Children from eight years up want a robot that they build themselves from 8 mm building blocks, then drive, pose and rebuild into models of their own. The product is a tracked building-block robot with its own handheld remote. From the remote the child drives, steers and turns the head. By hand the child sets the arms, hands and facial expression, which must stay as they are put. A released control or a lost signal stops every motor. The robot must not topple when it starts.

It is used indoors on dry, hard floors and thin carpet. Building and rebuilding need no tools. Any charging is from a micro-USB B lead. EN 71-1 and EN 62115 apply to small parts, magnets and batteries.

| Need | Target or limit |
|---|---|
| Yearly volume | 60,000 kits |
| Track footprint | within 180 × 180 mm |
| Height to the top of the head, with any expression | 330 mm at most |
| Mass, robot and remote with batteries | 900 g at most |
| Driving speed | 0.3 to 0.6 m/s |
| Head speed | 40 rpm at most |
| Load in a hand, arm straight out | 20 g |
| Robot's electrical rating | 7.4 V, 3.5 W average |
| Play per charge or battery set | 1 hour |
| Control distance, with furniture between | 10 m |
| Remote, seen from above | within 130 × 70 mm |
| Factory cost per kit | 30 euros at most |
| Block system | pitch 8.0; plate 3.2 and brick 9.6 high; stud 4.86; pin hole 4.9; cross axle 4.8; bar 3.2 mm |

**Design reasoning**

**1. What the floor and the hands ask for**

I allow 700 g for the robot and 85 g for the remote.
- Straight running, with drag at a tenth of the weight: 6.9 N × 0.1 / 2 × 19.4 mm sprocket radius = 0.007 N·m per track.
- Turning on the spot is the hard case. With friction at 0.7, scrubbing a 104 mm track length adds 0.7 × 6.9 N × 104 / 4 / 112 × 19.4 mm = 0.022 N·m, so each track needs about 0.03 N·m.
- A level 35 g arm asks 0.022 N·m of its shoulder. The 20 g load, 111 mm out, adds 0.022. Total: 0.044 N·m.

**2. Two crosswise motors, front and rear**

Each track needs its own motor to steer. A motor unit is 56 mm long, and frame and track take another 47 mm outside its face. Two units end to end would make the robot 2 × 56 + 2 × 47 = 206 mm wide, over the 180 limit. Lengthwise motors would need bevel gears.

So one unit lies across the front and drives the left track. The other lies across the rear and drives the right one. The tracks stand 112 mm apart and measure 150 mm over their 38 mm links. Each unit hangs on four pins from two 16-hole beams.

**3. One gearbox for three jobs**

The cost aim rules out three different drives and any encoders. All three units use a brushed size 130 motor and two like planetary stages with 9, 21 and 51 teeth. Each stage gives 1 + 51/9 = 6.67, so together 44.4 to 1.
- Speed: 11,000 / 44.4 = 248 rpm. At 120 mm of track per turn that is 0.50 m/s.
- Torque: 0.9 mN·m × 44.4 × 0.8 = 0.032 N·m rated, and 0.16 stalled. Stalled torque covers the turn; the rated point does by only about a tenth, on a guessed friction, so heating in long turns is to be measured.
- One stage would run at 3.3 m/s, three at 0.07 m/s. Both miss the speed range.

The ring gear is moulded into the nylon nose and the planets are acetal, an unlike pair that runs well in grease. The pinion is brass, as only 0.44 mm remains between its bore and tooth roots.

**4. A track that a child can close**

A one-piece rubber belt would be quieter, but its length would tie the owner to one wheel layout. I use 29 snap-together acetal links per side at 12 mm pitch, round three ten-tooth sprockets. Two horns on each link straddle the sprocket and flare to 7.4 mm apart at their tips, to gather a run that strays sideways. There is no tensioner, so the upper runs sag.

The idle axles have heads that seat in counterbores of the side frames. The driven axle is held only by its grip in 8 mm of the gearbox's cross socket.

**5. A head with no wires**

The head's axis lies 16 mm ahead of its motor. A motor directly below it would break through the chest plates. A 12-tooth gear drives a 20-tooth one across that distance.

At 20% duty the head turns at 11,000 × 0.2 / 44.4 × 12/20 = 30 rpm. Its stalled torque is 0.053 N·m, or 1.3 N at 40 mm, which is gentle on fingers. Spinning up an estimated 100 g head in 0.5 s takes under 0.001 N·m. With no wires across the neck it may turn endlessly. An idler and a 16-tooth gear behind the motor give other models a take-off.

The brows sit on axles 24 mm apart, each with a 24-tooth gear, so moving one mirrors the other. Sprung bars in each axle drag in a pin hole and hold the expression.

**6. Arms that stay where they are put**

A friction pin turns about one axis, so each shoulder would need two or three. A 10.2 mm ball does it in one joint. Its socket is 0.12 mm tight, and each cheek presses with an estimated 33 N: 2 × 33 × 0.25 × 4 mm = 0.066 N·m about the weakest axis, against 0.044 asked. Elbows use the same joint at a lower load. Both halves are polycarbonate, which takes the snap-in strain and the lasting pressure better than ABS.

The ball stands on a 4 mm stem. An arm forced past its stop should lever the ball out before the stem yields.

Fingers and thumbs clip onto 3.2 mm bars through a 2.9 mm mouth. A hard pull takes them off, and they snap back on.

**7. Power in the belly**

Six AA cells weigh about 138 g against 23 g for a lithium pack, and would bring the estimate to the whole 900 g. They also do not fit a box of 4 × 8 studs that is 32 mm high. I choose two lithium pouch cells in series: 7.4 V × 0.5 Ah = 3.7 Wh, charged by USB.

The box has four ports. Three take stud-mounted plugs with flat four-core leads, and one is spare for other models. The drive leads drop through the deck; the head's lead enters the left flank. Each motor bridge is limited to 1 A. The receiver ramps the tracks over 0.5 s, about 0.1 g, against an estimated 0.35 g at which the robot rears.

**8. A remote for small hands**

Infrared would fail behind furniture, so the link is 2.4 GHz radio. Two sprung sticks, 54 mm apart, drive the tracks, and two keys in the far wall turn the head. A magnet under each stick is read by a Hall sensor, so the sticks have no sliding contacts to wear. The remote draws 25 mA, so two AAA cells of about 1,000 mAh last some 40 h.

**9. Making 60,000 a year**

A kit holds 58 links and 18 planets, so even small pieces run to millions. Every plastic piece is injection moulded, with 0.6° of draft on the outsides of bricks and plates.
- ABS: bricks, plates, beams, sprockets and housings.
- Acetal: pins, axles, gears and links, which slide or spring.
- Polycarbonate: balls, sockets and the box's clear button. Nylon: motor noses and port carriers.
- Stamped: port, plug and cell contacts. Turned and hobbed: pinions. Coiled: stick springs.
- Etched and reflowed: two circuit boards, whose chips, Hall sensors and USB socket aren't in the model yet.
- Bought: motors, pack, AAA cells, screws, switches and magnets.

Studs are drawn at 4.86 mm in 4.80 mm seats. The moulds must be tuned until such sizes hold 0.02 mm.

**10. Assembly and service**

At the factory:
1. Fill each gearbox nose down, so the planets drop onto their pins; add plate and motor, and snap on the case.
2. Solder the boards. Screw them into battery box and remote.

By the owner:
1. Pin the deck, hang both drive motors, and add side frames and wheels.
2. Build the torso round battery box and head motor; pin it on and plug in the leads.
3. Add neck, head and arms, and close the tracks.

The remote's cell door has two captive screws. To reach the pack, unbuild the torso as far as the box and undo two screws.

**11. Check against the brief**

- Volume: not shown. Mould cavities and cycle times must be worked out for 3.5 million links a year.
- Footprint: met, 150 × 149 mm of 180 × 180.
- Height: met, 295 mm of 330 with a brow upright.
- Mass: estimated at 785 g; to be weighed.
- Driving speed: to be measured. By calculation 0.50 m/s free and about 0.4 in a turn, but 0.56 on a fresh 8.4 V charge, so near the limit of 0.6 that a fast motor may pass it; the receiver must then cap the duty.
- Head speed: met, 30 rpm, and 34 on a fresh charge, of 40 allowed.
- Hand load: to be tested. The shoulder has a margin of 1.5 with the load at the palm, and about 1.35 with it at the fingertips. A finger needs 0.2 N × 20 mm = 0.004 N·m against an estimated 0.005. With both mating sizes 0.02 mm off, the shoulder drops to 0.044 N·m and a finger to 0.003, so these fits must be tightened or held closer.
- Rating: 7.4 V met; the 3.5 W average is to be measured.
- One hour: to be tested. 3.7 / 3.5 = 1.06 h leaves little for ageing: with 6% of its capacity gone the pack falls short, so the draw must prove lower or the pack grow.
- Control distance, stopping, toppling, thin carpet and the brows' hold: to be tested.
- Remote: met, 112 × 60 mm of 130 × 70.
- Block system and tool-free building: met in size; grip to be tested.
- Micro-USB: room is left for leads whose moulded end is up to 8 mm thick, as the drive plugs stand 4.1 mm from the socket's middle. For a thicker one, the drive plugs must come off.
- EN 71-1 and EN 62115: to be tested. The magnets are held by glue, inside a screwed shell. All batteries lie behind screws, and the kit needs the small-parts warning for under threes.
- Cost: not costed; that must be done against the 30 euros before release. The shared motor unit, repeated elements and absence of encoders serve it.

Still open: axles run dry in ABS holes and will wear, and may need acetal bearings. The head and driven wheels stay on by axle grip alone; unless a pull test bears that out, they need a stop. I accept that the door's screws cut their own way through it at first fitting.

design.py (build123d, millimetres) builds the pieces and their assembly, and ends with product, the parts list, where each made piece names the folder of its shop programs. Part 1 of 3:

FILE: design.py
"""Tracked building-block robot with its remote control."""

import functools
import math
from collections import defaultdict

from build123d import *


YEARLY = 60000

# ---------------------------------------------------------------- the brick system
# Common 8 mm stud system: every stud, seat, pin hole, cross axle, bar and ball has its sizes.
# The grips are 0.04 to 0.16 tight, so the moulds must be tuned until those sizes hold 0.02.
PITCH = 8.0
PLATE = 3.2
BRICK = 3 * PLATE
PLAY = 0.2  # off every outside length
WALL = 1.5
ROOF = 1.2
DRAFT = 0.6
LEAN = math.tan(math.radians(DRAFT))
STUD_D = 4.86
STUD_H = 1.7
SEAT_D = 4.8  # the room that walls and tubes leave a stud
SEAT_H = PLATE - ROOF
TUBE_D = 6.54
TUBE_BORE = 4.76  # grips a stud
BAR_D = 3.2
STUD_BORE = 3.04  # grips a bar; the least wall that fills
SIDE_Z = 5.6  # side studs and pin holes, over a brick's underside
HOLE_D = 4.9
COUNTER_D = 6.2
COUNTER_H = 0.8
SLEEVE_D = 7.4  # round a pin hole; also a beam's width
THICK = PITCH - PLAY  # a beam's thickness
PIN_BODY = 4.8
PIN_D = 4.99  # over its four friction ribs
PIN_RIBS = 3.9  # the square whose corners are those ribs
PIN_SLIT = 1.2
PIN_WAIST = 2.9  # of its bore, where the cores meet
PIN_LIP = 5.3
PIN_LIP_WIDE = 3.0  # only as wide as the slit can draw in
COLLAR_D = 6.0
AXLE_D = 4.8
AXLE_ARM = 1.84
CROSS_D = 4.76
CROSS_ARM = 1.8
BALL_D = 10.2
BALL_OUT = 9.0  # ball's centre, from its brick's cells
SOCKET_OUT = 7.0
BAR_OUT = 4.0  # a handle's or clip's axis, from its plate's cells
BAR_Z = 2.0
LIP = 2.2  # the low end of a slope
GATE_D, DIMPLE_D, DIMPLE_H, SCAR_SUNK = 0.8, 1.6, 0.3, 0.1  # a pin gate, and the dimple that keeps its scar under a running face
HUB_GATE = (1.8, 1.8, THICK / 2)  # between two arms of an axle hole

LOW = (Align.CENTER, Align.CENTER, Align.MIN)
HIGH = (Align.CENTER, Align.CENTER, Align.MAX)


def row(count, pitch=PITCH):
    """Evenly spaced places about zero."""
    return [(k - (count - 1) / 2) * pitch for k in range(count)]


def cells(long, wide):
    return [(x, y) for x in row(long) for y in row(wide)]


def with_pegs(builder, pegs=()):
    """The finished solid, with the middles of the studs or pin ends that press into its neighbours."""
    solid = builder.part
    solid.pegs = list(pegs)
    return solid


def polygon(points, plane=Plane.XY):
    with BuildSketch(plane) as sketch:
        with BuildLine():
            Polyline(*points, close=True)
        make_face()
    return sketch.sketch


def block(long, wide, z0, z1, at=(0, 0), draft=DRAFT, corner=0):
    """A drafted block: long x wide at z0, a little smaller at z1."""
    with BuildPart() as part:
        for z, less in ((z0, 0), (z1, abs(z1 - z0) * math.tan(math.radians(draft)))):
            with BuildSketch(Plane.XY.offset(z)), Locations(at):
                RectangleRounded(long - 2 * less, wide - 2 * less, corner - less) if corner else Rectangle(long - 2 * less, wide - 2 * less)
        loft(ruled=True)
    return part.part


def post(d, z0, z1, places=((0, 0),), draft=DRAFT):
    """Drafted round posts: d across at z0, a little less at z1."""
    small = d / 2 - abs(z1 - z0) * math.tan(math.radians(draft))
    with BuildPart() as part:
        with Locations(*[(x, y, min(z0, z1)) for x, y in places]):
            if not draft:
                Cylinder(d / 2, abs(z1 - z0), align=LOW)
            else:
                Cone(*((d / 2, small) if z1 > z0 else (small, d / 2)), abs(z1 - z0), align=LOW)
    return part.part


def turned(points):
    """A solid of revolution about Z through (radius, z) points."""
    with BuildPart() as part:
        revolve(polygon(points, Plane.XZ), Axis.Z)
    return part.part


@functools.cache
def stud(hollow=False):
    with BuildPart() as part:
        Cylinder(STUD_D / 2, STUD_H, align=LOW)
        chamfer(part.edges().sort_by(Axis.Z)[-1], 0.2)
        if hollow:
            Cylinder(STUD_BORE / 2, STUD_H, align=LOW, mode=Mode.SUBTRACT)
    return part.part


@functools.cache
def pin_hole(long=THICK):
    """A pin hole along Z with a counterbore at each end."""
    land = long / 2 - COUNTER_H
    half = [(HOLE_D / 2 + land * LEAN, land), (COUNTER_D / 2 - 0.03, land), (COUNTER_D / 2, long / 2 + 0.2), (0, long / 2 + 0.2)]
    return turned([(r, -z) for r, z in half[::-1]] + [(HOLE_D / 2, 0)] + half)


def cross(z0, z1, across=CROSS_D, arm=CROSS_ARM, draft=-DRAFT):
    """A cross axle's hole along Z, which grips at z0 and widens toward z1. Without draft, the axle itself."""
    with BuildPart() as part:
        add(block(across + 1, arm, z0, z1, draft=draft))
        add(block(arm, across + 1, z0, z1, draft=draft))
        add(post(across, z0, z1, draft=draft), mode=Mode.INTERSECT)
    return part.part


@functools.cache
def cross_hole():
    """An axle hole that is cored from both faces and grips in the middle."""
    return cross(0, PITCH / 2 + 0.2) + cross(0, -PITCH / 2 - 0.2)


def underside(long, wide, deep, tubes=True, bore=TUBE_BORE):
    """The pocket under an element. Its walls and its tubes, or the pegs of a single row, grip the studs."""
    draft = DRAFT if deep > PLATE else 0
    with BuildPart() as room:
        add(block((long - 1) * PITCH + SEAT_D, (wide - 1) * PITCH + SEAT_D, 0, deep, draft=draft))
        if tubes and min(long, wide) > 1:
            add(post(TUBE_D, 0, deep, cells(long - 1, wide - 1), -draft), mode=Mode.SUBTRACT)
            add(post(bore, 0, deep, cells(long - 1, wide - 1), draft))
        elif tubes and long * wide > 1:
            add(post(PITCH - SEAT_D, 0, deep, cells(max(long - 1, 1), max(wide - 1, 1)), -draft), mode=Mode.SUBTRACT)
    return room.part


def dimple(x, y, z):
    """What is sunk into a face at z round a pin gate's scar."""
    return post(DIMPLE_D, z, z - DIMPLE_H, [(x, y)], 30) - post(GATE_D, z - DIMPLE_H, z - SCAR_SUNK, [(x, y)], 0)


def outside(long, wide, high):
    return block(long * PITCH - PLAY, wide * PITCH - PLAY, 0, high)


def tops(places, high):
    return [(x, y, high + STUD_H / 2) for x, y in places]


# ---------------------------------------------------------------- bricks, plates and tiles


def brick(wide, long, high=BRICK, studs=True, bore=TUBE_BORE):
    places = cells(long, wide) if studs else []
    with BuildPart() as part:
        add(outside(long, wide, high))
        add(underside(long, wide, high - ROOF, bore=bore), mode=Mode.SUBTRACT)
        if studs:
            with Locations(*[(x, y, high) for x, y in places]):
                add(stud())
    return with_pegs(part, tops(places, high))


def plate(wide, long):
    return brick(wide, long, PLATE)


def tile(wide, long):
    return brick(wide, long, PLATE, studs=False)


def holed_brick(long, holes, axle=False):
    """One row wide, with pin holes, or an axle hole, across it along Y."""
    places = [Location((x, 0, SIDE_Z), (90, 0, 0)) for x in holes]
    sleeve = SLEEVE_D / 2 - 0.1
    with BuildPart() as room:
        add(underside(long, 1, BRICK - ROOF))
        for x in holes:  # each hole lies in a sleeve that hangs from the roof
            with BuildSketch(Plane.XZ):
                with BuildLine():
                    Polyline((x - sleeve, SIDE_Z), (x - sleeve - 0.1, BRICK), (x + sleeve + 0.1, BRICK), (x + sleeve, SIDE_Z))
                    ThreePointArc((x + sleeve, SIDE_Z), (x, SIDE_Z - sleeve), (x - sleeve, SIDE_Z))
                make_face()
            extrude(amount=PITCH, both=True, mode=Mode.SUBTRACT)
    with BuildPart() as part:
        add(outside(long, 1, BRICK))
        add(room.part, mode=Mode.SUBTRACT)
        with Locations(*[(x, 0, BRICK) for x in row(long)]):
            add(stud(hollow=True))
        with Locations(*places):
            if axle:
                add(cross_hole(), mode=Mode.SUBTRACT)
                add(post(COUNTER_D, THICK / 2 - COUNTER_H, PITCH, draft=0), mode=Mode.SUBTRACT)
            else:
                add(pin_hole(), mode=Mode.SUBTRACT)
    return with_pegs(part, tops(cells(long, 1), BRICK))


def side_stud_brick(long, high=BRICK, heights=(SIDE_Z,)):
    """One row wide, with hollow studs on the -Y side of each cell."""
    places = [(x, z) for x in row(long) for z in heights]
    with BuildPart() as part:
        add(brick(1, long, high))
        with Locations(*[Location((x, -THICK / 2, z), (90, 0, 0)) for x, z in places]):
            add(post(STUD_D, -0.3, 0.1, draft=0))
            with Locations((0, 0, PLAY / 2)):
                add(stud(hollow=True))
    return with_pegs(part, tops(cells(long, 1), high) + [(x, -PITCH / 2 - STUD_H / 2, z) for x, z in places])


def make_tall_side_stud_brick_1x2():
    """Five plates high, with two rows of side studs. A web joins its long peg to the walls."""
    body = side_stud_brick(2, 2 * PITCH, (PITCH / 2, 1.5 * PITCH))
    with BuildPart() as part:
        add(body)
        add(block(BAR_D + 0.4, THICK - 1, 2 * PITCH - 0.5, SEAT_H))
    return with_pegs(part, body.pegs)


def make_holed_plate_2x4():
    """Its three tubes go right through."""
    with BuildPart() as part:
        add(plate(2, 4))
        add(post(TUBE_BORE, 0, PLATE, cells(3, 1), 0), mode=Mode.SUBTRACT)
    return with_pegs(part, tops(cells(4, 2), PLATE))


# ---------------------------------------------------------------- beams, pins and axles


def beam(count):
    """Holes along Z, in a row along X. The mould parts in the middle."""
    with BuildPart() as part:
        with BuildSketch():
            SlotCenterToCenter((count - 1) * PITCH, SLEEVE_D)
        extrude(amount=THICK / 2, both=True, taper=DRAFT)
        with GridLocations(PITCH, 0, count, 1):
            add(pin_hole(), mode=Mode.SUBTRACT)
        for way in (-1, 1):  # both faces are sunk from hole to hole
            add(block((count - 1) * PITCH, SEAT_D - 0.4, way * THICK / 2, way * (THICK - COUNTER_H) / 2), mode=Mode.SUBTRACT)
    return with_pegs(part)


def swelling(middle):
    """A barrel about Z, ramped at both ends, from which friction ribs are cut."""
    half = [(0, 2.5), (PIN_BODY / 2 - 0.1, 2.5), (PIN_D / 2, 1.3)]
    return turned([(r, middle - z) for r, z in half] + [(r, middle + z) for r, z in half[::-1]])


def pin(below, above):
    """A hollow friction pin along Z, so many modules below and above its collar. Every module is slit and grips by its ribs.
    The lips are ramped both ways and click into the counterbores: about 20 N puts a pin in or pulls it out."""
    ends = [(-1, below * PITCH - PLAY / 2), (1, above * PITCH - PLAY / 2)]
    middles = [(k + 0.5) * PITCH for k in range(-below, above)]
    lower, upper = ([(r, way * z) for r, z in ((COLLAR_D / 2, 0.7), (PIN_BODY / 2, 0.7), (PIN_BODY / 2, long - 0.4), (2.25, long), (0, long))] for way, long in ends)
    with BuildPart() as ribs:
        add([swelling(z) for z in middles])
        Box(PIN_RIBS, PIN_RIBS, 6 * PITCH, mode=Mode.INTERSECT)
    with BuildPart() as part:
        for way, long in ends:
            add(turned([(r, way * (long - z)) for r, z in ((2, 0.85), (2.35, 0.85), (PIN_LIP / 2, 0.45), (2.3, 0), (2, 0))]))
        Box(PITCH, PIN_LIP_WIDE, 6 * PITCH, mode=Mode.INTERSECT)
        add(turned(lower[::-1] + upper))
        add(ribs.part)
        (_, foot), (_, top) = ends
        add(turned([(0, -foot), (BAR_D / 2, -foot), (PIN_WAIST / 2, 0), (BAR_D / 2, top), (0, top)]), mode=Mode.SUBTRACT)
        with BuildSketch(Plane.XZ):
            with Locations((0, -below * PITCH), (0, above * PITCH)):
                SlotOverall(12.4, PIN_SLIT, rotation=90)
            for z in middles[1:-1]:
                with Locations((0, z)):
                    SlotOverall(6.2, PIN_SLIT, rotation=90)
        extrude(amount=PITCH, both=True, mode=Mode.SUBTRACT)
    return with_pegs(part, [(0, 0, z) for z in middles])


def half_pin(modules):
    """What lies below a pin's collar."""
    with BuildPart() as part:
        add(pin(modules, 1))
        split(bisect_by=Plane.XY.offset(-0.7), keep=Keep.BOTTOM)
    return part.part


def axle(modules, stop=False, across=AXLE_D):
    """A cross axle from z = 0 up; a stop is a head that lies in a counterbore."""
    long = modules * PITCH - PLAY / 2
    with BuildPart() as part:
        add(cross(PLAY / 2, long, across, AXLE_ARM, 0))
        add(turned([(0, 0.1), (1.9, 0.1), (3, 1.2), (3, long - 1.1), (1.9, long), (0, long)]), mode=Mode.INTERSECT)
        if stop:
            add(post(COLLAR_D, PLAY / 2, COUNTER_H, draft=0))
    return with_pegs(part, [(0, 0, z) for z in range(2, int(modules * PITCH), 4)])


def axle_pin(modules):
    """A friction pin below z = 0, a cross axle above."""
    with BuildPart() as part:
        add(half_pin(1))
        add(post(COLLAR_D, -0.7, -0.1, draft=0))
        add(cross(-0.2, 1.5, AXLE_D, AXLE_ARM, 0))
        add(axle(modules))
    return with_pegs(part, [(0, 0, z) for z in range(-6, modules * int(PITCH), 4)])


DRAG_AT, DRAG_WINDOW = 2.5 * PITCH, 14.0


def make_friction_axle():
    """Its slit head is tight in a counterbore. A window leaves two sprung bars, whose ramped ribs drag in a pin hole with 4 N each: 4 N mm, or 0.3 N at a brow's tip."""
    with BuildPart() as part:
        add(axle(5))
        add(post(COUNTER_D + 0.04, -0.3, COUNTER_H, draft=0))
        add(post(BAR_D, -0.3, 0.1, draft=0), mode=Mode.SUBTRACT)
        add(block(PIN_SLIT, PITCH, -0.3, 0.1, draft=0), mode=Mode.SUBTRACT)
        add(swelling(DRAG_AT) & block(PITCH, AXLE_ARM, 0, 5 * PITCH, draft=0))
        with BuildSketch(Plane.XZ), Locations((0, DRAG_AT)):
            RectangleRounded(AXLE_ARM + 0.1, DRAG_WINDOW, 0.5)
        extrude(amount=PITCH, both=True, mode=Mode.SUBTRACT)
    return with_pegs(part, axle(5).pegs)


def make_bush_pin():
    """A friction pin two modules long below z = 0, under a bush with an axle hole."""
    with BuildPart() as part:
        add(half_pin(2))
        add(post(COLLAR_D, -0.7, 0.2, draft=0))
        add(spool(PITCH))
        add(post(PIN_WAIST, -1, 0.1, draft=0), mode=Mode.SUBTRACT)
        add(cross(PLAY / 2, PITCH), mode=Mode.SUBTRACT)
    return with_pegs(part, pin(2, 1).pegs[:2])


def spool(high, rim=SLEEVE_D / 2):
    """Two rims on a waist, from z = 0 up."""
    waist, top = SLEEVE_D / 2 - 0.25, high - PLAY / 2
    return turned([(0, 0.1), (rim, 0.1), (rim, 1.1), (waist, 1.4), (waist, top - 1.3), (rim, top - 1), (rim, top), (0, top)])


def bush(high, round_hole=False):
    with BuildPart() as part:
        add(spool(high, THICK / 2 + 0.1) if round_hole else spool(high))
        with Locations((0, 0, high / 2)):
            add(pin_hole() if round_hole else cross_hole(), mode=Mode.SUBTRACT)
    return with_pegs(part)


# ---------------------------------------------------------------- gears
PRESSURE = math.radians(20)
GEAR_WEB = 1.4


def toothed(module, teeth, shift=0.0, tip=1.0, root=1.25, backlash=0.12):
    """An involute outline with a tooth on +X. Shift, tip, root and backlash are in modules."""
    pitch = module * teeth / 2
    base, outer, inner = pitch * math.cos(PRESSURE), pitch + (tip + shift) * module, pitch - (root - shift) * module
    involute = lambda angle: math.tan(angle) - angle
    at_base = (math.pi / 2 + 2 * shift * math.tan(PRESSURE) - backlash) / teeth + involute(PRESSURE)
    half = lambda r: at_base - involute(math.acos(min(base / r, 1)))
    start = max(base, inner)
    with BuildSketch() as outline:
        with BuildLine():
            for k in range(teeth):
                mid, step = 2 * math.pi * k / teeth, 2 * math.pi / teeth
                point = lambda r, angle: (r * math.cos(mid + angle), r * math.sin(mid + angle))
                for side in (-1, 1):
                    ThreePointArc(*[point(r, side * half(r)) for r in (start, (start + outer) / 2, outer)])
                    if inner < start:
                        Line(point(inner, side * half(start)), point(start, side * half(start)))
                Line(point(outer, -half(outer)), point(outer, half(outer)))
                Line(point(inner, half(start)), point(inner, step - half(start)))
        make_face()
    return outline.sketch


def kit_gear(teeth, bevel):
    """Module 1, on a cross axle. A double-bevel gear is as wide as a beam; a spur gear has a narrow rim on a wide hub."""
    tip, root, half = teeth / 2 + 0.8, teeth / 2 - 1.25, THICK / 2 if bevel else 1.85
    with BuildPart() as part:
        extrude(toothed(1, teeth, tip=0.8), half, both=True)
        if bevel:
            add(turned([(0, -half), (root + 0.3, -half), (tip + 0.2, -1.4), (tip + 0.2, 1.4), (root + 0.3, half), (0, half)]), mode=Mode.INTERSECT)
        if root > 6:  # cored from both faces to a web
            for way in (-1, 1):
                add(post(2 * root - 2.4, way * half, way * GEAR_WEB / 2), mode=Mode.SUBTRACT)
        for way in (-1, 1):
            add(post(SLEEVE_D - 0.4, 0, way * THICK / 2))
        if root > 10:
            with PolarLocations(6.5, 4, 45):
                Cylinder(HOLE_D / 2, PITCH, mode=Mode.SUBTRACT)
        add(cross_hole(), mode=Mode.SUBTRACT)
        add(dimple(*HUB_GATE), mode=Mode.SUBTRACT)
    return with_pegs(part)


# ---------------------------------------------------------------- ball joints
# Each cheek presses with 33 N, at 12 MPa for life and 40 MPa as the ball snaps in, which takes about 25 N.
# At a friction of 0.25 a joint holds 0.065 N m about the cheeks' axis, which stands upright on a level arm, and 0.085 to 0.11 about the others.
# A level arm asks 0.022 N m of its shoulder, and 0.044 with the payload.
STEM_D = 4.0  # an arm that is forced past its stop levers the ball out before the stem yields
BALL_CORE, BALL_CORE_DEEP = 3.4, 7.0  # from the ball's tip, which never comes under a pad
BALL_GRIP, BALL_SNAP = 0.12, 0.45  # the seat's bore, and the gap between the cheeks' lips, are so much smaller than the ball
YOKE_NOSE, YOKE_R = 2.7, 7.7  # from the ball's centre: the cheeks' ends, and their rounded outsides
MOUTH_R, NOSE_LAND = 6.3, 0.5  # the mouth flares so that the stem lies along it at the end of its swing
THROAT, CHEEK_WINDOW = 7.2, (3.4, 4.6)  # the stem's way between the cheeks; the window behind each lip
LIP_EDGE = math.sqrt(BALL_D ** 2 - (BALL_D - BALL_SNAP) ** 2) / 2  # where a lip meets the ball


def make_ball_brick():
    centre = PITCH / 2 + BALL_OUT
    with BuildPart() as part:
        with Locations(Rotation(0, 0, 90)):
            add(brick(1, 2))
        with Locations(Location((centre, 0, BRICK / 2), (0, -90, 0))):
            add(turned([(0, 0), (STEM_D / 2, 0), (STEM_D / 2, 6), (3.2, BALL_OUT + 0.3), (0, BALL_OUT + 0.3)]))
        with Locations((centre, 0, BRICK / 2)):
            Sphere(BALL_D / 2, rotation=(0, 0, 90))
        with Locations(Location((centre + BALL_D / 2, 0, BRICK / 2), (0, -90, 0))):
            add(post(BALL_CORE, 0, BALL_CORE_DEEP), mode=Mode.SUBTRACT)
    return with_pegs(part, tops(cells(1, 2), BRICK))


def socket_room():
    """The seat about the origin, and the ball's way into it from +X, between two flat lips."""
    r, seat, lip = BALL_D / 2, (BALL_D - BALL_GRIP) / 2, (BALL_D - BALL_SNAP) / 2
    with BuildPart() as room:
        Sphere(r)
        add(post(2 * seat, -r, 0, draft=0), mode=Mode.INTERSECT)
        add(post(2 * seat, 0, YOKE_NOSE, draft=0))
        Box(BALL_D, 2 * lip, 2 * BALL_D, mode=Mode.INTERSECT)
        add(turned([(0, LIP_EDGE + 0.2), (lip - 0.05, LIP_EDGE + 0.2), (MOUTH_R, YOKE_NOSE), (0, YOKE_NOSE)]))
    return Rot(0, 90, 0) * room.part


def make_socket_brick():
    """A C-yoke. Each cheek bears by two pads far out from its middle, so the joint holds about every axis; the lip between them keeps the ball in."""
    root, wide, high = -SOCKET_OUT - 0.6, PITCH - PLAY, BRICK / 2 - 0.1
    with BuildPart() as yoke:
        with BuildSketch():
            Rectangle(2 * -root, 2 * wide)
        extrude(amount=high, both=True, taper=DRAFT)
        add(Rot(0, 90, 0) * turned([(0, root), (9.6, root), (YOKE_R + 0.1, -2), (YOKE_R, 0), (MOUTH_R + NOSE_LAND, YOKE_NOSE), (0, YOKE_NOSE)]), mode=Mode.INTERSECT)
        add(socket_room(), mode=Mode.SUBTRACT)
        for way in (-1, 1):
            add(block(2 * BALL_D, THROAT, 0, way * BRICK, (BALL_D / 2 - 0.2, 0), -DRAFT, THROAT / 2 - 0.1), mode=Mode.SUBTRACT)
            add(Rot(90, 0, 0) * block(*CHEEK_WINDOW, way * THROAT / 2, way * BALL_D, (LIP_EDGE - CHEEK_WINDOW[0] / 2, 0), -DRAFT, 0.6), mode=Mode.SUBTRACT)
    with BuildPart() as part:
        add(brick(2, 2, bore=TUBE_D - 2 * ROOF))  # polycarbonate needs a thicker tube
        with Locations((PITCH + SOCKET_OUT, 0, BRICK / 2)):
            add(yoke.part)
    return with_pegs(part, tops(cells(2, 2), BRICK))


# ---------------------------------------------------------------- slopes, wedges and trim
# A slope is high at -X and low at +X.


def side_view(long, high, flat=0.0, curved=False, lip=LIP):
    """All that lies under a slope's top."""
    x0, x1 = -long / 2, long / 2
    with BuildPart() as part:
        with BuildSketch(Plane.XZ):
            with BuildLine():
                Polyline((x1, lip), (x1, -BRICK), (x0 - 1, -BRICK), (x0 - 1, high), (x0 + flat, high))
                TangentArc((x0 + flat, high), (x1, lip), tangent=(1, 0)) if curved else Line((x0 + flat, high), (x1, lip))
            make_face()
        extrude(amount=3 * PITCH, both=True)
    return part.part


def under(top, pocket, z=0.0):
    """A pocket that follows the top at the roof's thickness, and leaves the studs their height."""
    with BuildPart() as room:
        with Locations((0, 0, -ROOF - 0.2)):
            add(top)
        with Locations((0, 0, z)):
            Box(8 * PITCH, 8 * PITCH, STUD_H + 0.05, align=LOW)
        add(pocket, mode=Mode.INTERSECT)
    return room.part


def slope(wide, long, high, studded=False, curved=False, steps=()):
    """With steps, the cells at the high end sit so much higher than the others."""
    top = side_view(long * PITCH, high, PITCH * studded, curved)
    first = row(long)[0]
    places = [(first, y) for y in row(wide)] if studded else []
    with BuildPart() as part:
        add(outside(long, wide, high + 1))
        add(top, mode=Mode.INTERSECT)
        for x, step in zip(row(long), steps):
            add(block(PITCH + PLAY + 0.2, 3 * PITCH, -1, step, (x, 0)), mode=Mode.SUBTRACT)
            add(Pos(x, 0, step) * underside(1, wide, STUD_H + 0.05), mode=Mode.SUBTRACT)
        add(under(top, Pos(len(steps) * PITCH / 2, 0, 0) * underside(long - len(steps), wide, high)), mode=Mode.SUBTRACT)
        for x, y in places:
            with Locations((x, y, high)):
                add(stud())
    return with_pegs(part, tops(places, high))


def wedge():
    """2 x 4 and one brick high: the row at -Y slopes to a lip, and the other tapers away under a facet."""
    corner = Vector(0, PITCH, LIP)
    facet = Plane(origin=corner, z_dir=(Vector(2 * PITCH, 0, LIP) - corner).cross(Vector(0, 0, BRICK) - corner) * -1)
    places = [(x - PITCH, -PITCH / 2) for x in row(2)]
    with BuildPart() as top:
        add(side_view(4 * PITCH, BRICK, 2 * PITCH))
        split(bisect_by=facet, keep=Keep.BOTTOM)
    with BuildPart() as part:
        add(outside(4, 2, BRICK + 1))
        add(top.part, mode=Mode.INTERSECT)
        split(bisect_by=Plane(origin=corner, z_dir=(1, 2, 2.3 * LEAN)), keep=Keep.BOTTOM)
        add(under(top.part, Pos(0, -PITCH / 2, 0) * underside(4, 1, BRICK)), mode=Mode.SUBTRACT)
        add(under(Pos(0, 0, -0.4) * top.part, Pos(-PITCH, PITCH / 2, 0) * underside(2, 1, BRICK)), mode=Mode.SUBTRACT)
        with Locations(*[(x, y, BRICK) for x, y in places]):
            add(stud())
    return with_pegs(part, tops(places, BRICK))


def make_right_wedge():
    with BuildPart() as part:
        add(mirror(wedge(), about=Plane.XZ, mode=Mode.PRIVATE))
    return with_pegs(part)


def make_left_wedge():
    return wedge()


def make_wedge_plate():
    """A trapezium, long at +Y. Its wings clear the studs beneath."""
    half, long, short = PITCH - PLAY / 2, 2 * PITCH - PLAY, PITCH - PLAY / 2
    with BuildPart() as part:
        extrude(polygon([(-short, -half), (short, -half), (long, half), (-long, half)]), PLATE, taper=DRAFT)
        add(underside(2, 2, SEAT_H), mode=Mode.SUBTRACT)
        with Locations(*[(side * (2 * PITCH + 1.4), -1.4, 0) for side in (-1, 1)]):
            Box(2 * PITCH, 2 * PITCH, SEAT_H, align=LOW, mode=Mode.SUBTRACT)
        with Locations(*[(x, y, PLATE) for x, y in cells(2, 2)]):
            add(stud())
    return with_pegs(part, tops(cells(2, 2), PLATE))


def make_grille():
    with BuildPart() as part:
        add(outside(2, 1, PLATE))
        add(underside(2, 1, SEAT_H, tubes=False), mode=Mode.SUBTRACT)
        with GridLocations(0, 3, 1, 2):
            Box(PITCH + SEAT_D - 0.4, 1.6, 3 * PLATE, mode=Mode.SUBTRACT)
    return with_pegs(part)


def round_plate(studs):
    """2 x 2. The wall is notched for the studs beneath; with studs on top it has an axle hole."""
    d = 2 * PITCH - PLAY
    with BuildPart() as part:
        add(post(d, PLATE, 0))
        with BuildSketch():
            Circle(d / 2 - WALL)
            with PolarLocations(math.hypot(PITCH, PITCH) / 2, 4, 45):
                Circle(SEAT_D / 2)
                Rectangle(PITCH, 4, align=(Align.MIN, Align.CENTER))
            Circle(TUBE_D / 2, mode=Mode.SUBTRACT)
            if not studs:
                Circle(TUBE_BORE / 2)
        extrude(amount=SEAT_H, mode=Mode.SUBTRACT)
        if studs:
            with Locations(*[(x, y, PLATE) for x, y in cells(2, 2)]):
                add(stud())
            add(cross(PLATE, 0), mode=Mode.SUBTRACT)
    return with_pegs(part, tops(cells(2, 2) if studs else [], PLATE))


def make_round_plate_1x1():
    with BuildPart() as part:
        add(post(THICK, 0, PLATE))
        Cylinder(SEAT_D / 2, SEAT_H, align=LOW, mode=Mode.SUBTRACT)
        with Locations((0, 0, PLATE)):
            add(stud())
    return with_pegs(part)


WINDOW_Z = (PLATE + 0.2, 2 * BRICK - 2)


def make_window():
    with BuildPart() as part:
        add(outside(2, 1, 2 * BRICK))
        add(underside(2, 1, SEAT_H), mode=Mode.SUBTRACT)
        with Locations(Location((0, 0, sum(WINDOW_Z) / 2), (90, 0, 0))):
            for way in (-1, 1):
                add(block(2 * PITCH - 3.6, WINDOW_Z[1] - WINDOW_Z[0], 0, way * PITCH, draft=-DRAFT), mode=Mode.SUBTRACT)
    return with_pegs(part)


SHELL_LONG, SHELL_WIDE, SHELL_HIGH = 17.6, 20.0, 11.2


def make_shoulder_shell():
    """Half an arch, with a crest and two flaps. It straddles a 2 x 4 plate; its high end is at x = -PITCH."""
    with BuildPart() as top:
        with Locations((SHELL_LONG / 2 - PITCH, 0, 0)):
            add(side_view(SHELL_LONG, SHELL_HIGH, curved=True, lip=7))
    with BuildPart() as part:
        add(block(SHELL_LONG - PLAY, SHELL_WIDE, 0, 2 * BRICK, (SHELL_LONG / 2 - PITCH, 0), 1.5))
        add(Pos(0, 0, -1.6) * top.part, mode=Mode.INTERSECT)
        add(block(SHELL_LONG - PLAY - 0.6, 2 * PITCH - 1, 1, 2 * BRICK, (SHELL_LONG / 2 - PITCH, 0), 1.5) & top.part)
        add(block(2 * PITCH + 2, 2 * PITCH + 0.3, -1, PLATE, (-0.8, 0)), mode=Mode.SUBTRACT)
        add(under(Pos(0, 0, -0.8) * top.part, Pos(0, 0, PLATE) * underside(2, 2, BRICK), PLATE), mode=Mode.SUBTRACT)
    return with_pegs(part)


# ---------------------------------------------------------------- hands
CLIP_R, CLIP_WIDE, CLIP_MOUTH, CLIP_GRIP = 2.8, 3.0, 2.9, 0.09
CLIP_NECK = [(0, 1), (CLIP_R + 0.2, 1)]  # one edge of the neck that leaves a clip's jaws free to spring


def handle_plate(long):
    """Two cells wide, with a bar at its +X end. Three posts leave room for two clips."""
    edge = long * PITCH / 2
    with BuildPart() as part:
        with Locations(Rotation(0, 0, 90 * (long < 2))):
            add(plate(min(long, 2), 2))
        with Locations((edge + BAR_OUT, 0, BAR_Z)):
            Cylinder(BAR_D / 2, 2 * PITCH - 2, rotation=(90, 0, 0))
        for y, thick in zip(row(3, (PITCH + CLIP_WIDE + 2.2) / 2), (1.8, PITCH - CLIP_WIDE - 0.4, 1.8)):
            with BuildSketch(Plane.XZ.offset(y)):
                add(polygon([(edge - 0.5, 0), (edge + BAR_OUT, BAR_Z - 1.8), (edge + BAR_OUT, BAR_Z + 1.7), (edge - 0.5, PLATE - 0.1)]))
                with Locations((edge + BAR_OUT, BAR_Z)):
                    Circle(1.9)
            extrude(amount=thick / 2, both=True)
    return with_pegs(part, tops(cells(long, 2), PLATE))


def clip(stem):
    """A C-clip about Y at the origin, open toward -X and tight on its bar, with an arm."""
    with BuildPart() as part:
        with BuildSketch(Plane.XZ):
            Circle(CLIP_R)
            add(polygon(stem))
            Circle((BAR_D - CLIP_GRIP) / 2, mode=Mode.SUBTRACT)
            add(polygon([(0, -CLIP_MOUTH / 2), (0, CLIP_MOUTH / 2), (-1.2, CLIP_MOUTH / 2), (-1.6, 1.5), (-1.6, 3), (-3, 3), (-3, -3), (-1.6, -3), (-1.6, -1.5), (-1.2, -CLIP_MOUTH / 2)]), mode=Mode.SUBTRACT)
        extrude(amount=CLIP_WIDE / 2, both=True)
    return part.part


def make_clip_plate():
    with BuildPart() as part:
        add(plate(1, 2))
        with Locations((-PITCH - BAR_OUT, 0, BAR_Z)):
            add(clip([(x, -z) for x, z in CLIP_NECK] + [(BAR_OUT + PLAY / 2, -BAR_Z), (BAR_OUT + 0.5, -BAR_Z), (BAR_OUT + 0.5, PLATE - BAR_Z - 0.1)] + CLIP_NECK[::-1]))
    return with_pegs(part, tops(cells(2, 1), PLATE))


THUMB_LONG, THUMB_BEND = 10.5, 65


def make_thumb():
    """Its clip is at the origin, on a neck that leaves the jaws free to spring; its hollow tip bends toward +Z."""
    edge = CLIP_NECK + [(CLIP_R + 2, 2), (THUMB_LONG, 2)]
    with BuildPart() as part:
        add(clip([(x, -z) for x, z in edge] + edge[::-1]))
        with Locations(Location((THUMB_LONG, 0, 0), (0, -THUMB_BEND, 0)) * Rotation(90, 0, 0)):
            for way in (-1, 1):
                add(block(9, 5.4, 0, way * 2.7, (2, 0), corner=1))
            add(post(BAR_D, -4, 4, [(0.8, 0)], 0), mode=Mode.SUBTRACT)
    return with_pegs(part)


# ---------------------------------------------------------------- special beams and the face's trim


def branched(count, branches, square):
    """A beam with more holes one pitch toward -Y."""
    with BuildPart() as part:
        for way in (-1, 1):
            add(block((count - 1) * PITCH + SLEEVE_D, SLEEVE_D, 0, way * THICK / 2, corner=SLEEVE_D / 2 - 0.1))
            for x in branches:
                add(block(SLEEVE_D, PITCH + SLEEVE_D - 1, 0, way * THICK / 2, (x, -PITCH / 2 - 0.5), corner=0.6 if square else SLEEVE_D / 2 - 0.1))
        with Locations(*cells(count, 1), *[(x, -PITCH) for x in branches]):
            add(pin_hole(), mode=Mode.SUBTRACT)
    return with_pegs(part)


def make_fork_beam():
    return branched(5, row(2, 2 * PITCH), square=True)


def make_tee_beam():
    return branched(3, [0], square=False)


def make_cross_beam():
    """Five holes along Z and, one pitch beyond them at -X, a hole along Y."""
    with BuildPart() as part:
        add(beam(5))
        with Locations(Location((-3 * PITCH, 0, 0), (90, 0, 0))):
            Cylinder(SLEEVE_D / 2, SLEEVE_D)
        for way in (-1, 1):
            add(block(PITCH - 3.2, SLEEVE_D - 0.02, 0, way * (SLEEVE_D / 2 - 0.1), (-2.5 * PITCH - 1.6, 0)))
        with Locations(Location((-3 * PITCH, 0, 0), (90, 0, 0))):
            add(pin_hole(), mode=Mode.SUBTRACT)
    return with_pegs(part)


def make_neck_bearing():
    """Half round, with three holes in a row and one before them."""
    r = 1.5 * PITCH - PLAY / 2
    with BuildPart() as part:
        for way in (-1, 1):
            add(post(2 * r, 0, way * THICK / 2) & block(3 * r, 2 * r, 0, way * PITCH, (0, SLEEVE_D / 2 - r)))
            with PolarLocations(PITCH + 0.3, 2, 225, 180):
                add(post(2.6, way * THICK / 2, way * 0.7), mode=Mode.SUBTRACT)
        with Locations(*cells(3, 1), (0, -PITCH)):
            add(pin_hole(), mode=Mode.SUBTRACT)
    return with_pegs(part)


def make_frame_5x7():
    """Holes along Z all round, but for two in each long side, which run along Y."""
    long, wide = 6 * PITCH, 4 * PITCH
    with BuildPart() as part:
        for way in (-1, 1):
            add(block(long + SLEEVE_D, wide + SLEEVE_D, 0, way * THICK / 2, corner=SLEEVE_D / 2))
            add(block(long - SLEEVE_D, wide - SLEEVE_D, 0, way * PITCH, draft=-DRAFT, corner=1), mode=Mode.SUBTRACT)
        with Locations(*[(x, y) for x, y in cells(7, 5) if abs(x) == long / 2 or abs(y) == wide / 2 and abs(x) != PITCH]):
            add(pin_hole(), mode=Mode.SUBTRACT)
        with Locations(*[Location((x, y, 0), (90, 0, 0)) for x in (-PITCH, PITCH) for y in (-wide / 2, wide / 2)]):
            add(pin_hole(), mode=Mode.SUBTRACT)
        for x in (-PITCH, PITCH):  # inside, the counterbores are open to both faces
            for way in (-1, 1):
                add(block(COUNTER_D + 0.1, wide - THICK + 2 * COUNTER_H, 0, way * PITCH, (x, 0), -DRAFT), mode=Mode.SUBTRACT)
    return with_pegs(part)


AERIAL_OUT, AERIAL_LEAN, AERIAL_LONG = 13.5, 24, 20.5  # its tip stays under a head that is pushed home


def make_aerial():
    """A bush for a post of the neck, an arm along X, a knuckle and a leaning rod."""
    with BuildPart() as part:
        with Locations((0, 0, -PITCH / 2)):
            add(bush(PITCH, round_hole=True))
        with Locations(Location((0, 0, 0), (0, 90, 0))):
            add(post(4, 3, AERIAL_OUT, draft=0))
        with Locations(Location((AERIAL_OUT, 0, 0), (0, AERIAL_LEAN, 0))):
            Sphere(2.8)
            add(post(BAR_D, 0, AERIAL_LONG, draft=0))
        with Locations((AERIAL_OUT, 0, 0)):
            Cylinder(1.2, PITCH, rotation=(90, 0, 0), mode=Mode.SUBTRACT)
    return with_pegs(part)


def make_eye_bridge():
    """A bar with two collars, on a friction pin below z = 0."""
    with BuildPart() as part:
        add(half_pin(1))
        add(post(COLLAR_D, -0.7, 0.3, draft=0))
        add(post(BAR_D - 0.2, 0, SIDE_Z, draft=0))
        with Locations(Location((0, 0, SIDE_Z), (0, 90, 0))):
            add(turned([(r, z * way) for way in (-1, 1) for r, z in [(1.7, 0.7), (2.3, 0.9), (2.3, 4.3), (1.6, 4.6), (1.6, 11.5), (0, 11.5)][::way]]))
    return with_pegs(part, [(0, 0, -PITCH / 2)])


# ---------------------------------------------------------------- track
LINK_PITCH = 12.0
LINK_WIDE = 38.0
LINK_COUNT = 29
LINK_BAR = 2.5
KNUCKLE_R = 2.4
HOOK_HALF, LINK_PLAY = 3.1, 0.1
CHEEK_HALF = 5.2
HORN_ROOT, HORN_DEEP, HORN_FLARE, HORN_TIP = 1.0, 5.2, 0.5, 0.8  # the guide horns, inward from the line of the hinges; they taper on both faces
PAD_Z = (1.6, 2.7)  # inner and outer face, from the line of the hinges
RIB_Z = 3.6
SPROCKET_TEETH = 10
PITCH_R = LINK_PITCH / 2 / math.sin(math.pi / SPROCKET_TEETH)
TOOTH_HALF, TOOTH_TIP, SPROCKET_WEB = HOOK_HALF - 0.2, 1.2, 1.6


def make_track_link():
    """X across the track, Y along it, Z outward. The hook at -Y snaps over the bar of the link behind, and bears on it at the true pitch.
    Two flared horns straddle the sprockets and pass inside the dishes' rims: they gather a run that has strayed to the side, and it must lift 6 to get over them."""
    hinge, bridge, inside = LINK_PITCH / 2, LINK_PITCH / 2 - KNUCKLE_R - 0.3, HOOK_HALF + LINK_PLAY
    with BuildPart() as part:
        with BuildSketch(Plane.XY.offset(PAD_Z[0])):
            Rectangle(LINK_WIDE, LINK_PITCH - 1.2)
            with Locations((0, hinge), (0, -hinge)):
                Rectangle(2 * CHEEK_HALF + 0.4, 2 * (hinge - bridge), mode=Mode.SUBTRACT)
        extrude(amount=PAD_Z[1] - PAD_Z[0])
        with BuildSketch(Plane.XY.offset(PAD_Z[1])):  # the tread: two rings with ribs to the ends, and a framed panel between
            with GridLocations(2 * PITCH, 0, 2, 1):
                Circle(SLEEVE_D / 2 - 0.2)
            with GridLocations(LINK_WIDE / 2 + PITCH + 1, 5, 2, 2):
                Rectangle(LINK_WIDE / 2 - PITCH - 1, 1.1)
            with GridLocations(0, 5, 1, 2):
                Rectangle(7, 1.1)
        extrude(amount=RIB_Z - PAD_Z[1])
        with BuildSketch(Plane.XY.offset(PAD_Z[1])):
            Rectangle(7, 5)
        extrude(amount=0.4)
        with GridLocations(2 * PITCH, 0, 2, 1):
            Cylinder(HOLE_D / 2, 3 * RIB_Z, mode=Mode.SUBTRACT)
        for end, x0, x1 in ((1, inside, CHEEK_HALF), (1, -CHEEK_HALF, -inside), (-1, -HOOK_HALF, HOOK_HALF)):
            with BuildSketch(Plane.YZ.offset(x0)):
                with Locations((end * hinge, 0)):
                    Circle(KNUCKLE_R)
                add(polygon([(end * y, z) for y, z in ((bridge - 0.4, PAD_Z[0] + 0.3), (hinge - KNUCKLE_R + 0.1, 0.3), (hinge, KNUCKLE_R - 0.1), (bridge - 0.4, PAD_Z[1] - 0.1))][::end]))
                if end > 0:  # the cheeks
                    add(polygon([(-2.6, PAD_Z[0] + 0.3), (-2.2, -HORN_ROOT), (hinge, -HORN_ROOT), (hinge, PAD_Z[0] + 0.3)]))
                else:
                    with Locations((LINK_PLAY - hinge, 0)):
                        Circle(LINK_BAR / 2 + LINK_PLAY, mode=Mode.SUBTRACT)
                    add(polygon([(y - hinge, z) for y, z in ((-0.95, 0), (-0.95, -1.4), (-1.4, -3), (1.4, -3), (0.95, -1.4), (0.95, 0))]), mode=Mode.SUBTRACT)
            extrude(amount=x1 - x0, dir=(1, 0, 0))
        for side in (-1, 1):
            for z, x0, x1, y0, y1 in ((HORN_ROOT, inside, CHEEK_HALF, -2.2, 3), (HORN_DEEP, inside + HORN_FLARE, inside + HORN_FLARE + HORN_TIP, -1.3, 1.5)):
                with BuildSketch(Plane.XY.offset(-z)), Locations((side * (x0 + x1) / 2, (y0 + y1) / 2)):
                    Rectangle(x1 - x0, y1 - y0)
            loft(ruled=True)
        with Locations((0, hinge, 0)):
            Cylinder(LINK_BAR / 2, 2 * CHEEK_HALF - 1, rotation=(0, 90, 0))
    return with_pegs(part)


def make_sprocket():
    """Its tapered teeth run between the horns of the links and drive their hooks. A seat lies on +X."""
    drum, seat, tip = PITCH_R - 3.6, KNUCKLE_R + 0.25, PITCH_R + 0.3
    with BuildPart() as part:
        add(turned([(0, -TOOTH_HALF), (drum, -TOOTH_HALF), (tip - 0.05, -TOOTH_TIP), (tip, 0), (tip - 0.05, TOOTH_TIP), (drum, TOOTH_HALF), (0, TOOTH_HALF)]))
        for way in (-1, 1):
            with PolarLocations(PITCH_R, SPROCKET_TEETH):
                add(post(2 * seat, 0, way * HOOK_HALF, draft=-DRAFT), mode=Mode.SUBTRACT)
                add(post(2 * seat + 1.6, 0, way * HOOK_HALF, [(1.4, 0)], -DRAFT), mode=Mode.SUBTRACT)
            add(post(2 * drum - 2, way * TOOTH_HALF, way * SPROCKET_WEB / 2, draft=1.5), mode=Mode.SUBTRACT)
            add(post(SLEEVE_D - 0.4, 0, way * THICK / 2))
        with PolarLocations(PITCH, 4):
            Cylinder(HOLE_D / 2, PITCH, mode=Mode.SUBTRACT)
        add(cross_hole(), mode=Mode.SUBTRACT)
        add(dimple(*HUB_GATE), mode=Mode.SUBTRACT)
    return with_pegs(part)


def dish(d, rim, high):
    """A shallow cone with a stepped rim, on an axle hub from z = 0 to high."""
    r, hub = d / 2, SLEEVE_D / 2 - 0.2
    with BuildPart() as part:
        add(turned([(0, 0), (hub, 0), (hub + 0.1, high - 1.6), (r - 3.4, rim + 0.5), (r - 1.3, rim + 0.5), (r - 1.3, rim), (r, rim), (r, rim + 1.2), (r - 0.6, rim + 1.9),
                    (r - 2, rim + 1.9), (r - 2.2, rim + 1.6), (r - 3, rim + 1.6), (r - 3.2, rim + 2), (hub + 0.8, high - 0.2), (hub, high), (0, high)]))
        add(cross(high, 0), mode=Mode.SUBTRACT)
    return with_pegs(part)


# ---------------------------------------------------------------- motor unit
# Its axis is Z, the nose's face lies on z = 0, and the pin holes of its lugs run along X.
UNIT_LONG = 7 * PITCH
UNIT_R = 15.0
UNIT_FLAT = 1.5 * PITCH - PLAY / 2
UNIT_SEAM = -22.0
UNIT_FLOOR = PITCH - UNIT_LONG
UNIT_TAIL = UNIT_FLOOR - (PITCH + SLEEVE_D) / 2  # the tips of the rear lugs, and the terminals' cover between them
LUG_IN = PITCH / 2 + COUNTER_H + PLAY / 2  # a pin's lip snaps behind the lug
CATCH_X, CATCH_WIDE, CATCH_Z = 5.5, 3.0, -28.4
TONGUE_HALF, TONGUE_DEEP, NOSE_R, NOSE_FACET = 3.8, 2.5, 13.2, 12.3
CAN_D, CAN_FLATS, CAN_LONG, CAN_BOSS, SHAFT_D = 20.1, 15.1, 25.0, 6.1, 2.0  # size 130 motor
CAN_Z = UNIT_FLOOR + WALL + CAN_LONG
MODULE, SUN, PLANET, RING = 0.4, 9, 21, 51  # two like planetary stages
SHIFT = 0.2
STAGE = 1 + RING / SUN
ORBIT = MODULE * (SUN + PLANET) / 2
PLANET_H, PLANET_PIN, CARRIER_D, CARRIER_H, END_PLAY = 3.0, 2.0, 16.6, 1.2, 0.1
RING_Z = CAN_Z + 1.6
PLANET_Z = (RING_Z + END_PLAY, RING_Z + PLANET_H + CARRIER_H + 3 * END_PLAY)
OUTPUT_D, RUNNING_PLAY, LEAD_IN = 7.2, 0.2, 0.3
PLATE_R, PLATE_FLAT = 11.2, 10.6  # the seat of the motor's plate, round the ring gear
SUN_TIP = MODULE * (SUN / 2 + 1 + SHIFT)
PILOT_D, PILOT_H = 2.0, 1.5  # the first carrier's spigot, which runs in the second
PLANET_GATE = (2.5, 0, PLANET_H)
PINION_BORE, KNURL_D = SHAFT_D, SHAFT_D + 0.09  # the pinion passes the shaft's tip, and is pressed onto its knurl


def flattened(r, flat, z0, z1, draft=DRAFT):
    """The motor unit's section, a circle with two flats, drafted from z0 to z1."""
    with BuildPart() as part:
        add(post(2 * r, z0, z1, draft=draft))
        add(block(2 * flat, 3 * r, z0, z1, draft=draft), mode=Mode.INTERSECT)
    return part.part


def lugs(root, centre):
    """Four lugs that rise from z = root, with their pin holes at z = centre."""
    way, r = math.copysign(1, centre - root), SLEEVE_D / 2
    with BuildPart() as lug:
        with BuildSketch(Plane.YZ):
            with BuildLine():
                Polyline((-r, centre), (-r - 0.1, root - way), (r + 0.1, root - way), (r, centre))
                ThreePointArc((r, centre), (0, centre + way * r), (-r, centre))
            make_face()
        extrude(amount=2 * PITCH)
        add(block(UNIT_FLAT - LUG_IN - 0.3, 2 * PITCH, root - way, centre + way * PITCH, ((UNIT_FLAT + LUG_IN - 0.3) / 2, 0)), mode=Mode.INTERSECT)
        with Locations(Location((PITCH, 0, centre), (0, 90, 0))):
            Cylinder(HOLE_D / 2, 2 * PITCH, mode=Mode.SUBTRACT)
            add(post(COUNTER_D, THICK / 2 - COUNTER_H, PITCH, draft=0), mode=Mode.SUBTRACT)
    with BuildPart() as part:
        with Locations(*[Location((0, y, 0), (0, 0, turn)) for y in (-PITCH, PITCH) for turn in (0, 180)]):
            add(lug.part)
    return part.part


def tongue(play=0.0):
    """The step of the seam on both round sides, which clocks the nose in the case."""
    half = [(TONGUE_HALF + play, UNIT_SEAM - TONGUE_DEEP - play), (TONGUE_HALF + TONGUE_DEEP + 2 * play, UNIT_SEAM)]
    with BuildPart() as part:
        extrude(polygon(half + [(-x, z) for x, z in half[::-1]], Plane.XZ), 2 * UNIT_R, both=True)
    return part.part


def make_motor_case():
    floor = UNIT_FLOOR + WALL
    with BuildPart() as part:
        add(flattened(UNIT_R, UNIT_FLAT, UNIT_SEAM, UNIT_FLOOR))
        add(turned([(UNIT_R - 1.6, UNIT_FLOOR), (UNIT_R, UNIT_FLOOR), (UNIT_R, UNIT_FLOOR + 2.5)]), mode=Mode.SUBTRACT)
        add(tongue(0.1), mode=Mode.SUBTRACT)
        add(lugs(UNIT_FLOOR, UNIT_FLOOR - PITCH / 2))
        add(block(7.6, 19, UNIT_FLOOR + 0.5, UNIT_TAIL))  # covers the terminals and the suppressor
        add(flattened(UNIT_R - WALL, UNIT_FLAT - 1.3, UNIT_SEAM, floor, 0.8), mode=Mode.SUBTRACT)
        for side in (-1, 1):  # ribs hold the can by its flats and its rounds
            for y in (-3.5, 3.5):
                add(block(3.4, 1.2, floor - 0.5, floor + 14, (side * (CAN_FLATS / 2 + 1.7), y)))
            add(block(1.2, 3.8, floor - 0.5, floor + 14, (0, side * (CAN_D / 2 + 1.9))))
        add(post(CAN_BOSS + 0.2, floor, UNIT_FLOOR - 0.1, draft=0), mode=Mode.SUBTRACT)
        add(block(5.6, 16.4, floor, UNIT_TAIL + ROOF), mode=Mode.SUBTRACT)
        with Locations((0, 9, UNIT_FLOOR - 2.2)):  # the lead's way out; a dab of hot-melt behind it takes the pull
            Box(5.4, 4, 1.8, mode=Mode.SUBTRACT)
        with Locations(*[(x, 0, CATCH_Z + 0.2) for x in (-CATCH_X, CATCH_X)]):
            Box(CATCH_WIDE + 0.4, 3 * UNIT_R, 3.5, align=HIGH, mode=Mode.SUBTRACT)
    return with_pegs(part)

def make_motor_nose():
    """Carries the ring gear and the output's bearing; four catches snap into the case."""
    bore, top = UNIT_R - WALL - 0.2, PLANET_Z[1] + PLANET_H + END_PLAY
    with BuildPart() as catches:
        add(turned([(bore - 1.2, UNIT_SEAM + 1), (bore - 1.1, CATCH_Z - 3), (bore - 0.2, CATCH_Z - 3), (bore + 0.7, CATCH_Z - 0.5), (bore + 0.7, CATCH_Z), (bore, CATCH_Z), (bore, UNIT_SEAM + 1)]))
        with BuildSketch(Plane.XY.offset(UNIT_SEAM + 1)), GridLocations(2 * CATCH_X, 0, 2, 1):
            Rectangle(CATCH_WIDE, 3 * UNIT_R)
        extrude(amount=-2 * PITCH, taper=DRAFT, mode=Mode.INTERSECT)
    with BuildPart() as part:
        add(post(2 * NOSE_R, UNIT_SEAM, -PITCH) & block(3 * UNIT_R, 2 * NOSE_FACET, UNIT_SEAM, -PITCH))
        add(turned([(0, UNIT_SEAM), (UNIT_R, UNIT_SEAM), (UNIT_R - 0.1, UNIT_SEAM + 1.4), (NOSE_FACET - 0.3, UNIT_SEAM + 8), (0, UNIT_SEAM + 8)]))
        add(block(2 * UNIT_FLAT, 3 * UNIT_R, UNIT_SEAM, 0), mode=Mode.INTERSECT)
        add(tongue() & turned([(bore - 0.7, UNIT_SEAM), (UNIT_R, UNIT_SEAM), (UNIT_R - 0.05, UNIT_SEAM - 3), (bore - 0.6, UNIT_SEAM - 3)]))
        add(catches.part)
        add(lugs(-PITCH, -PITCH / 2))
        holes = [(0, PITCH), (0, -PITCH), (PITCH, 0), (-PITCH, 0)]
        add(post(SLEEVE_D - 0.2, -PITCH - 0.5, -PLAY / 2, holes))
        add(post(OUTPUT_D + 3, -PITCH - 0.5, -PLAY / 2))
        add(post(HOLE_D, 0, -PITCH, holes), mode=Mode.SUBTRACT)
        add(post(OUTPUT_D + RUNNING_PLAY, top + CARRIER_H, 0), mode=Mode.SUBTRACT)
        add(post(CARRIER_D + 1.2, top - 1, top + CARRIER_H + END_PLAY, draft=6), mode=Mode.SUBTRACT)
        add(flattened(PLATE_R, PLATE_FLAT, RING_Z, UNIT_SEAM, -2), mode=Mode.SUBTRACT)
        add(post(MODULE * (RING + 1), RING_Z, RING_Z + 2 * LEAD_IN, draft=45), mode=Mode.SUBTRACT)
        with BuildSketch(Plane.XY.offset(RING_Z)):
            add(toothed(MODULE, RING, -SHIFT, tip=1.1, root=0.5, backlash=-0.12))
        extrude(amount=top - RING_Z, mode=Mode.SUBTRACT)
    return with_pegs(part)


def make_motor_plate():
    """Centres the motor's boss in the nose; the first planets run on it."""
    with BuildPart() as part:
        add(flattened(PLATE_R - 0.05, PLATE_FLAT - 0.05, 0, RING_Z - CAN_Z, 0))
        Cylinder(CAN_BOSS / 2 + 0.06, PITCH, mode=Mode.SUBTRACT)
        chamfer(part.faces().sort_by(Axis.Z)[0].inner_wires()[0].edges(), LEAD_IN)
    return with_pegs(part)


def sun(z0, z1):
    """The tips are chamfered at z1, to find the planets' teeth."""
    with BuildPart() as part:
        with BuildSketch(Plane.XY.offset(z0)):
            add(toothed(MODULE, SUN, SHIFT, tip=1.0, root=1.1, backlash=0.14))
        extrude(amount=z1 - z0)
        add(turned([(SUN_TIP - LEAD_IN, z1), (SUN_TIP + LEAD_IN, z1), (SUN_TIP + LEAD_IN, z1 - 2 * LEAD_IN)]), mode=Mode.SUBTRACT)
    return part.part


def spigot(d, z0, z1):
    """A pin from z0, chamfered at z1."""
    return turned([(0, z0), (d / 2, z0), (d / 2, z1 - math.copysign(LEAD_IN, z1 - z0)), (d / 2 - LEAD_IN, z1), (0, z1)])


def make_pinion():
    with BuildPart() as part:
        add(sun(0, PLANET_H - END_PLAY))
        Cylinder(PINION_BORE / 2, PITCH, mode=Mode.SUBTRACT)
    return with_pegs(part)


def make_planet():
    with BuildPart() as part:
        extrude(toothed(MODULE, PLANET, -SHIFT, tip=0.8, root=1.2, backlash=0.1), PLANET_H)
        Cylinder((PLANET_PIN + RUNNING_PLAY) / 2, PITCH, mode=Mode.SUBTRACT)
        chamfer([face.inner_wires()[0].edge() for face in part.faces().filter_by(Axis.Z)], LEAD_IN)
        add(dimple(*PLANET_GATE), mode=Mode.SUBTRACT)
    return with_pegs(part)


def carrier():
    """A disc on z = 0 with three pins below it."""
    with BuildPart() as part:
        Cylinder(CARRIER_D / 2, CARRIER_H, align=LOW)
        with PolarLocations(ORBIT, 3):
            add(spigot(PLANET_PIN, 0, -PLANET_H))
    return part.part


def make_sun_carrier():
    """The first carrier, with the second sun. It runs on the tip of the motor's shaft, and by its spigot in the second carrier."""
    top = CARRIER_H + PLANET_H + END_PLAY
    with BuildPart() as part:
        add(carrier())
        add(sun(CARRIER_H, top))
        add(spigot(PILOT_D, top, top + PILOT_H))
        add(spigot(SHAFT_D + 0.15, 0, CARRIER_H - 0.2), mode=Mode.SUBTRACT)
    return with_pegs(part)


CARRIER_Z = tuple(z + PLANET_H + END_PLAY for z in PLANET_Z)


def make_output_carrier():
    face = -CARRIER_Z[1]
    with BuildPart() as part:
        add(carrier())
        add(post(OUTPUT_D, CARRIER_H, face - 0.3))
        chamfer(part.edges().sort_by(Axis.Z)[-1], LEAD_IN)
        add(spigot(PILOT_D + RUNNING_PLAY, 0, PILOT_H + 0.2), mode=Mode.SUBTRACT)
        add(cross(face - PITCH, face, draft=0), mode=Mode.SUBTRACT)  # grips along its whole depth: it alone keeps the drive wheel on
    return with_pegs(part)


def make_motor_can():
    with BuildPart() as part:
        add(flattened(CAN_D / 2, CAN_FLATS / 2, 0, 5 - CAN_LONG, 0))
        fillet(part.faces().sort_by(Axis.Z)[-1].edges(), 0.9)
        add(flattened(CAN_D / 2 - 0.5, CAN_FLATS / 2 - 0.5, 5 - CAN_LONG, -CAN_LONG, 0))
        Cylinder(CAN_BOSS / 2, 1.6, align=LOW)
        Cylinder(SHAFT_D / 2 + 0.02, 5.2, mode=Mode.SUBTRACT)
        with Locations((0, 0, -CAN_LONG)):
            Cylinder(CAN_BOSS / 2, 1.5, align=HIGH)
            with GridLocations(0, 13.2, 1, 2):
                Box(2, 0.4, 3, align=HIGH)  # terminals
    return with_pegs(part)


def make_motor_shaft():
    with BuildPart() as part:
        with Locations((0, 0, -2.5)):
            Cylinder(SHAFT_D / 2, 2.5 + CARRIER_Z[0] - CAN_Z + 0.8, align=LOW)
        chamfer(part.edges().group_by(Axis.Z)[-1], 0.2)
        with BuildSketch(Plane.XY.offset(PLANET_Z[0] - CAN_Z + END_PLAY)):
            Circle(KNURL_D / 2)  # a straight knurl, drawn over its crests
        extrude(amount=PLANET_H - 4 * END_PLAY)
    return with_pegs(part)


# ---------------------------------------------------------------- battery box and plugs
# The box is a 4 x 8 brick, long along X, its ports on top.
BOX_SEAM, BOX_HIGH = 7 * PLATE, 10 * PLATE
BOX_FLOOR = SEAT_H + 1.4
BOX_HOLES_Z = (12.0, 28.0)  # pin holes in both ends
BOX_END = 4 * PITCH - PLAY / 2
PIN_LAND, PIN_LAND_X = 3.2, BOX_END - 5.4  # the rib that a pin grips, and its lips click behind
BOX_SCREWS = [(-20.0, 0.0), (20.0, 0.0)]
BOX_SCREW_Z = 17.5
BOX_BOARD = (47.0, 27.0, 1.2)
BOX_BOARD_Z = 24.4
BOARD_HOLE, BLADE_HOLE = 2.5, 1.3
BULKHEAD_X, BULKHEAD = 23.0, 1.1  # shuts the pin holes off from the pack and the board
PACK_SOCKET, PACK_PINS = (9.0, -6.7), row(4, 2.0)  # JST PH, under the board, its mouth toward +X
PORTS = [(x, y) for x in row(2, 5 * PITCH) for y in row(2, 2 * PITCH)]
PORT = (7.0, 13.4, 1.8)
PORT_WINDOW = (3.8, 9.8)
CONTACTS = row(4, 2.3)
BLADE, FORK = (0.8, 1.2), 0.5  # thickness and width of a port's blade; thickness of a plug's fork
BLADE_TAIL, BLADE_SHOULDER, COMB_HIGH = 0.8, (1.0, 1.7), 1.3
BOX_ROOF, BOX_FACE = BOX_HIGH - 1.4, BOX_BOARD_Z + BOX_BOARD[2]
BUTTON_AT, USB_AT = (PITCH / 2, 0.0), (-PITCH / 2, 0.0)
PACK = (32.0, 25.0, 14.0)  # two pouch cells 702530 in one sleeve
PLUG_SEAM, PLUG_HIGH, PLUG_TAIL = 4.8, 8.0, 11.5
CORE_D = 1.3
SCREW_D, SCREW_PITCH, SCREW_PILOT, SCREW_HEAD, SCREW_WAIST = 2.2, 0.8, 1.75, 4.2, 1.5
CAPTIVE_LONG, CAPTIVE_WAIST = 11.0, 6.0  # the door's screws back right out of their bosses, and stay in the door
TACT_WIDE, TACT_BODY, TACT_HIGH, TACT_TRAVEL, TACT_FEET = 6.0, 3.5, 4.3, 0.25, 4.5
TACT_TABS, TACT_TABS_AHEAD = 7.8, 1.6  # a side switch's anchor tabs: apart, and ahead of its feet


def box_holes(z):
    """Three pin holes in each end, through the end wall and a rib behind it."""
    with BuildPart() as part:
        with Locations(*[Location((side * BOX_END, y, z), (0, -90 * side, 0)) for side in (-1, 1) for y in row(3)]):
            add(turned([(0, -1), (COUNTER_D / 2, -1), (COUNTER_D / 2, 0.7), (HOLE_D / 2, 0.7), (HOLE_D / 2, 7.4), (0, 7.4)]))
    return part.part


def screw_well(at, seat, top):
    """What is cut from a boss for a tapping screw that comes from below."""
    return post(SCREW_HEAD + 0.9, -1, seat, [at]) + post(SCREW_D + 0.4, seat, top + 1, [at])


def boss_webs(z0, z1):
    """They join the screws' bosses to the bulkheads."""
    with BuildPart() as part:
        for x, y in BOX_SCREWS:
            add(block(BULKHEAD_X - abs(x), 4.4, z0, z1, ((x + math.copysign(BULKHEAD_X, x)) / 2, y)))
    return part.part
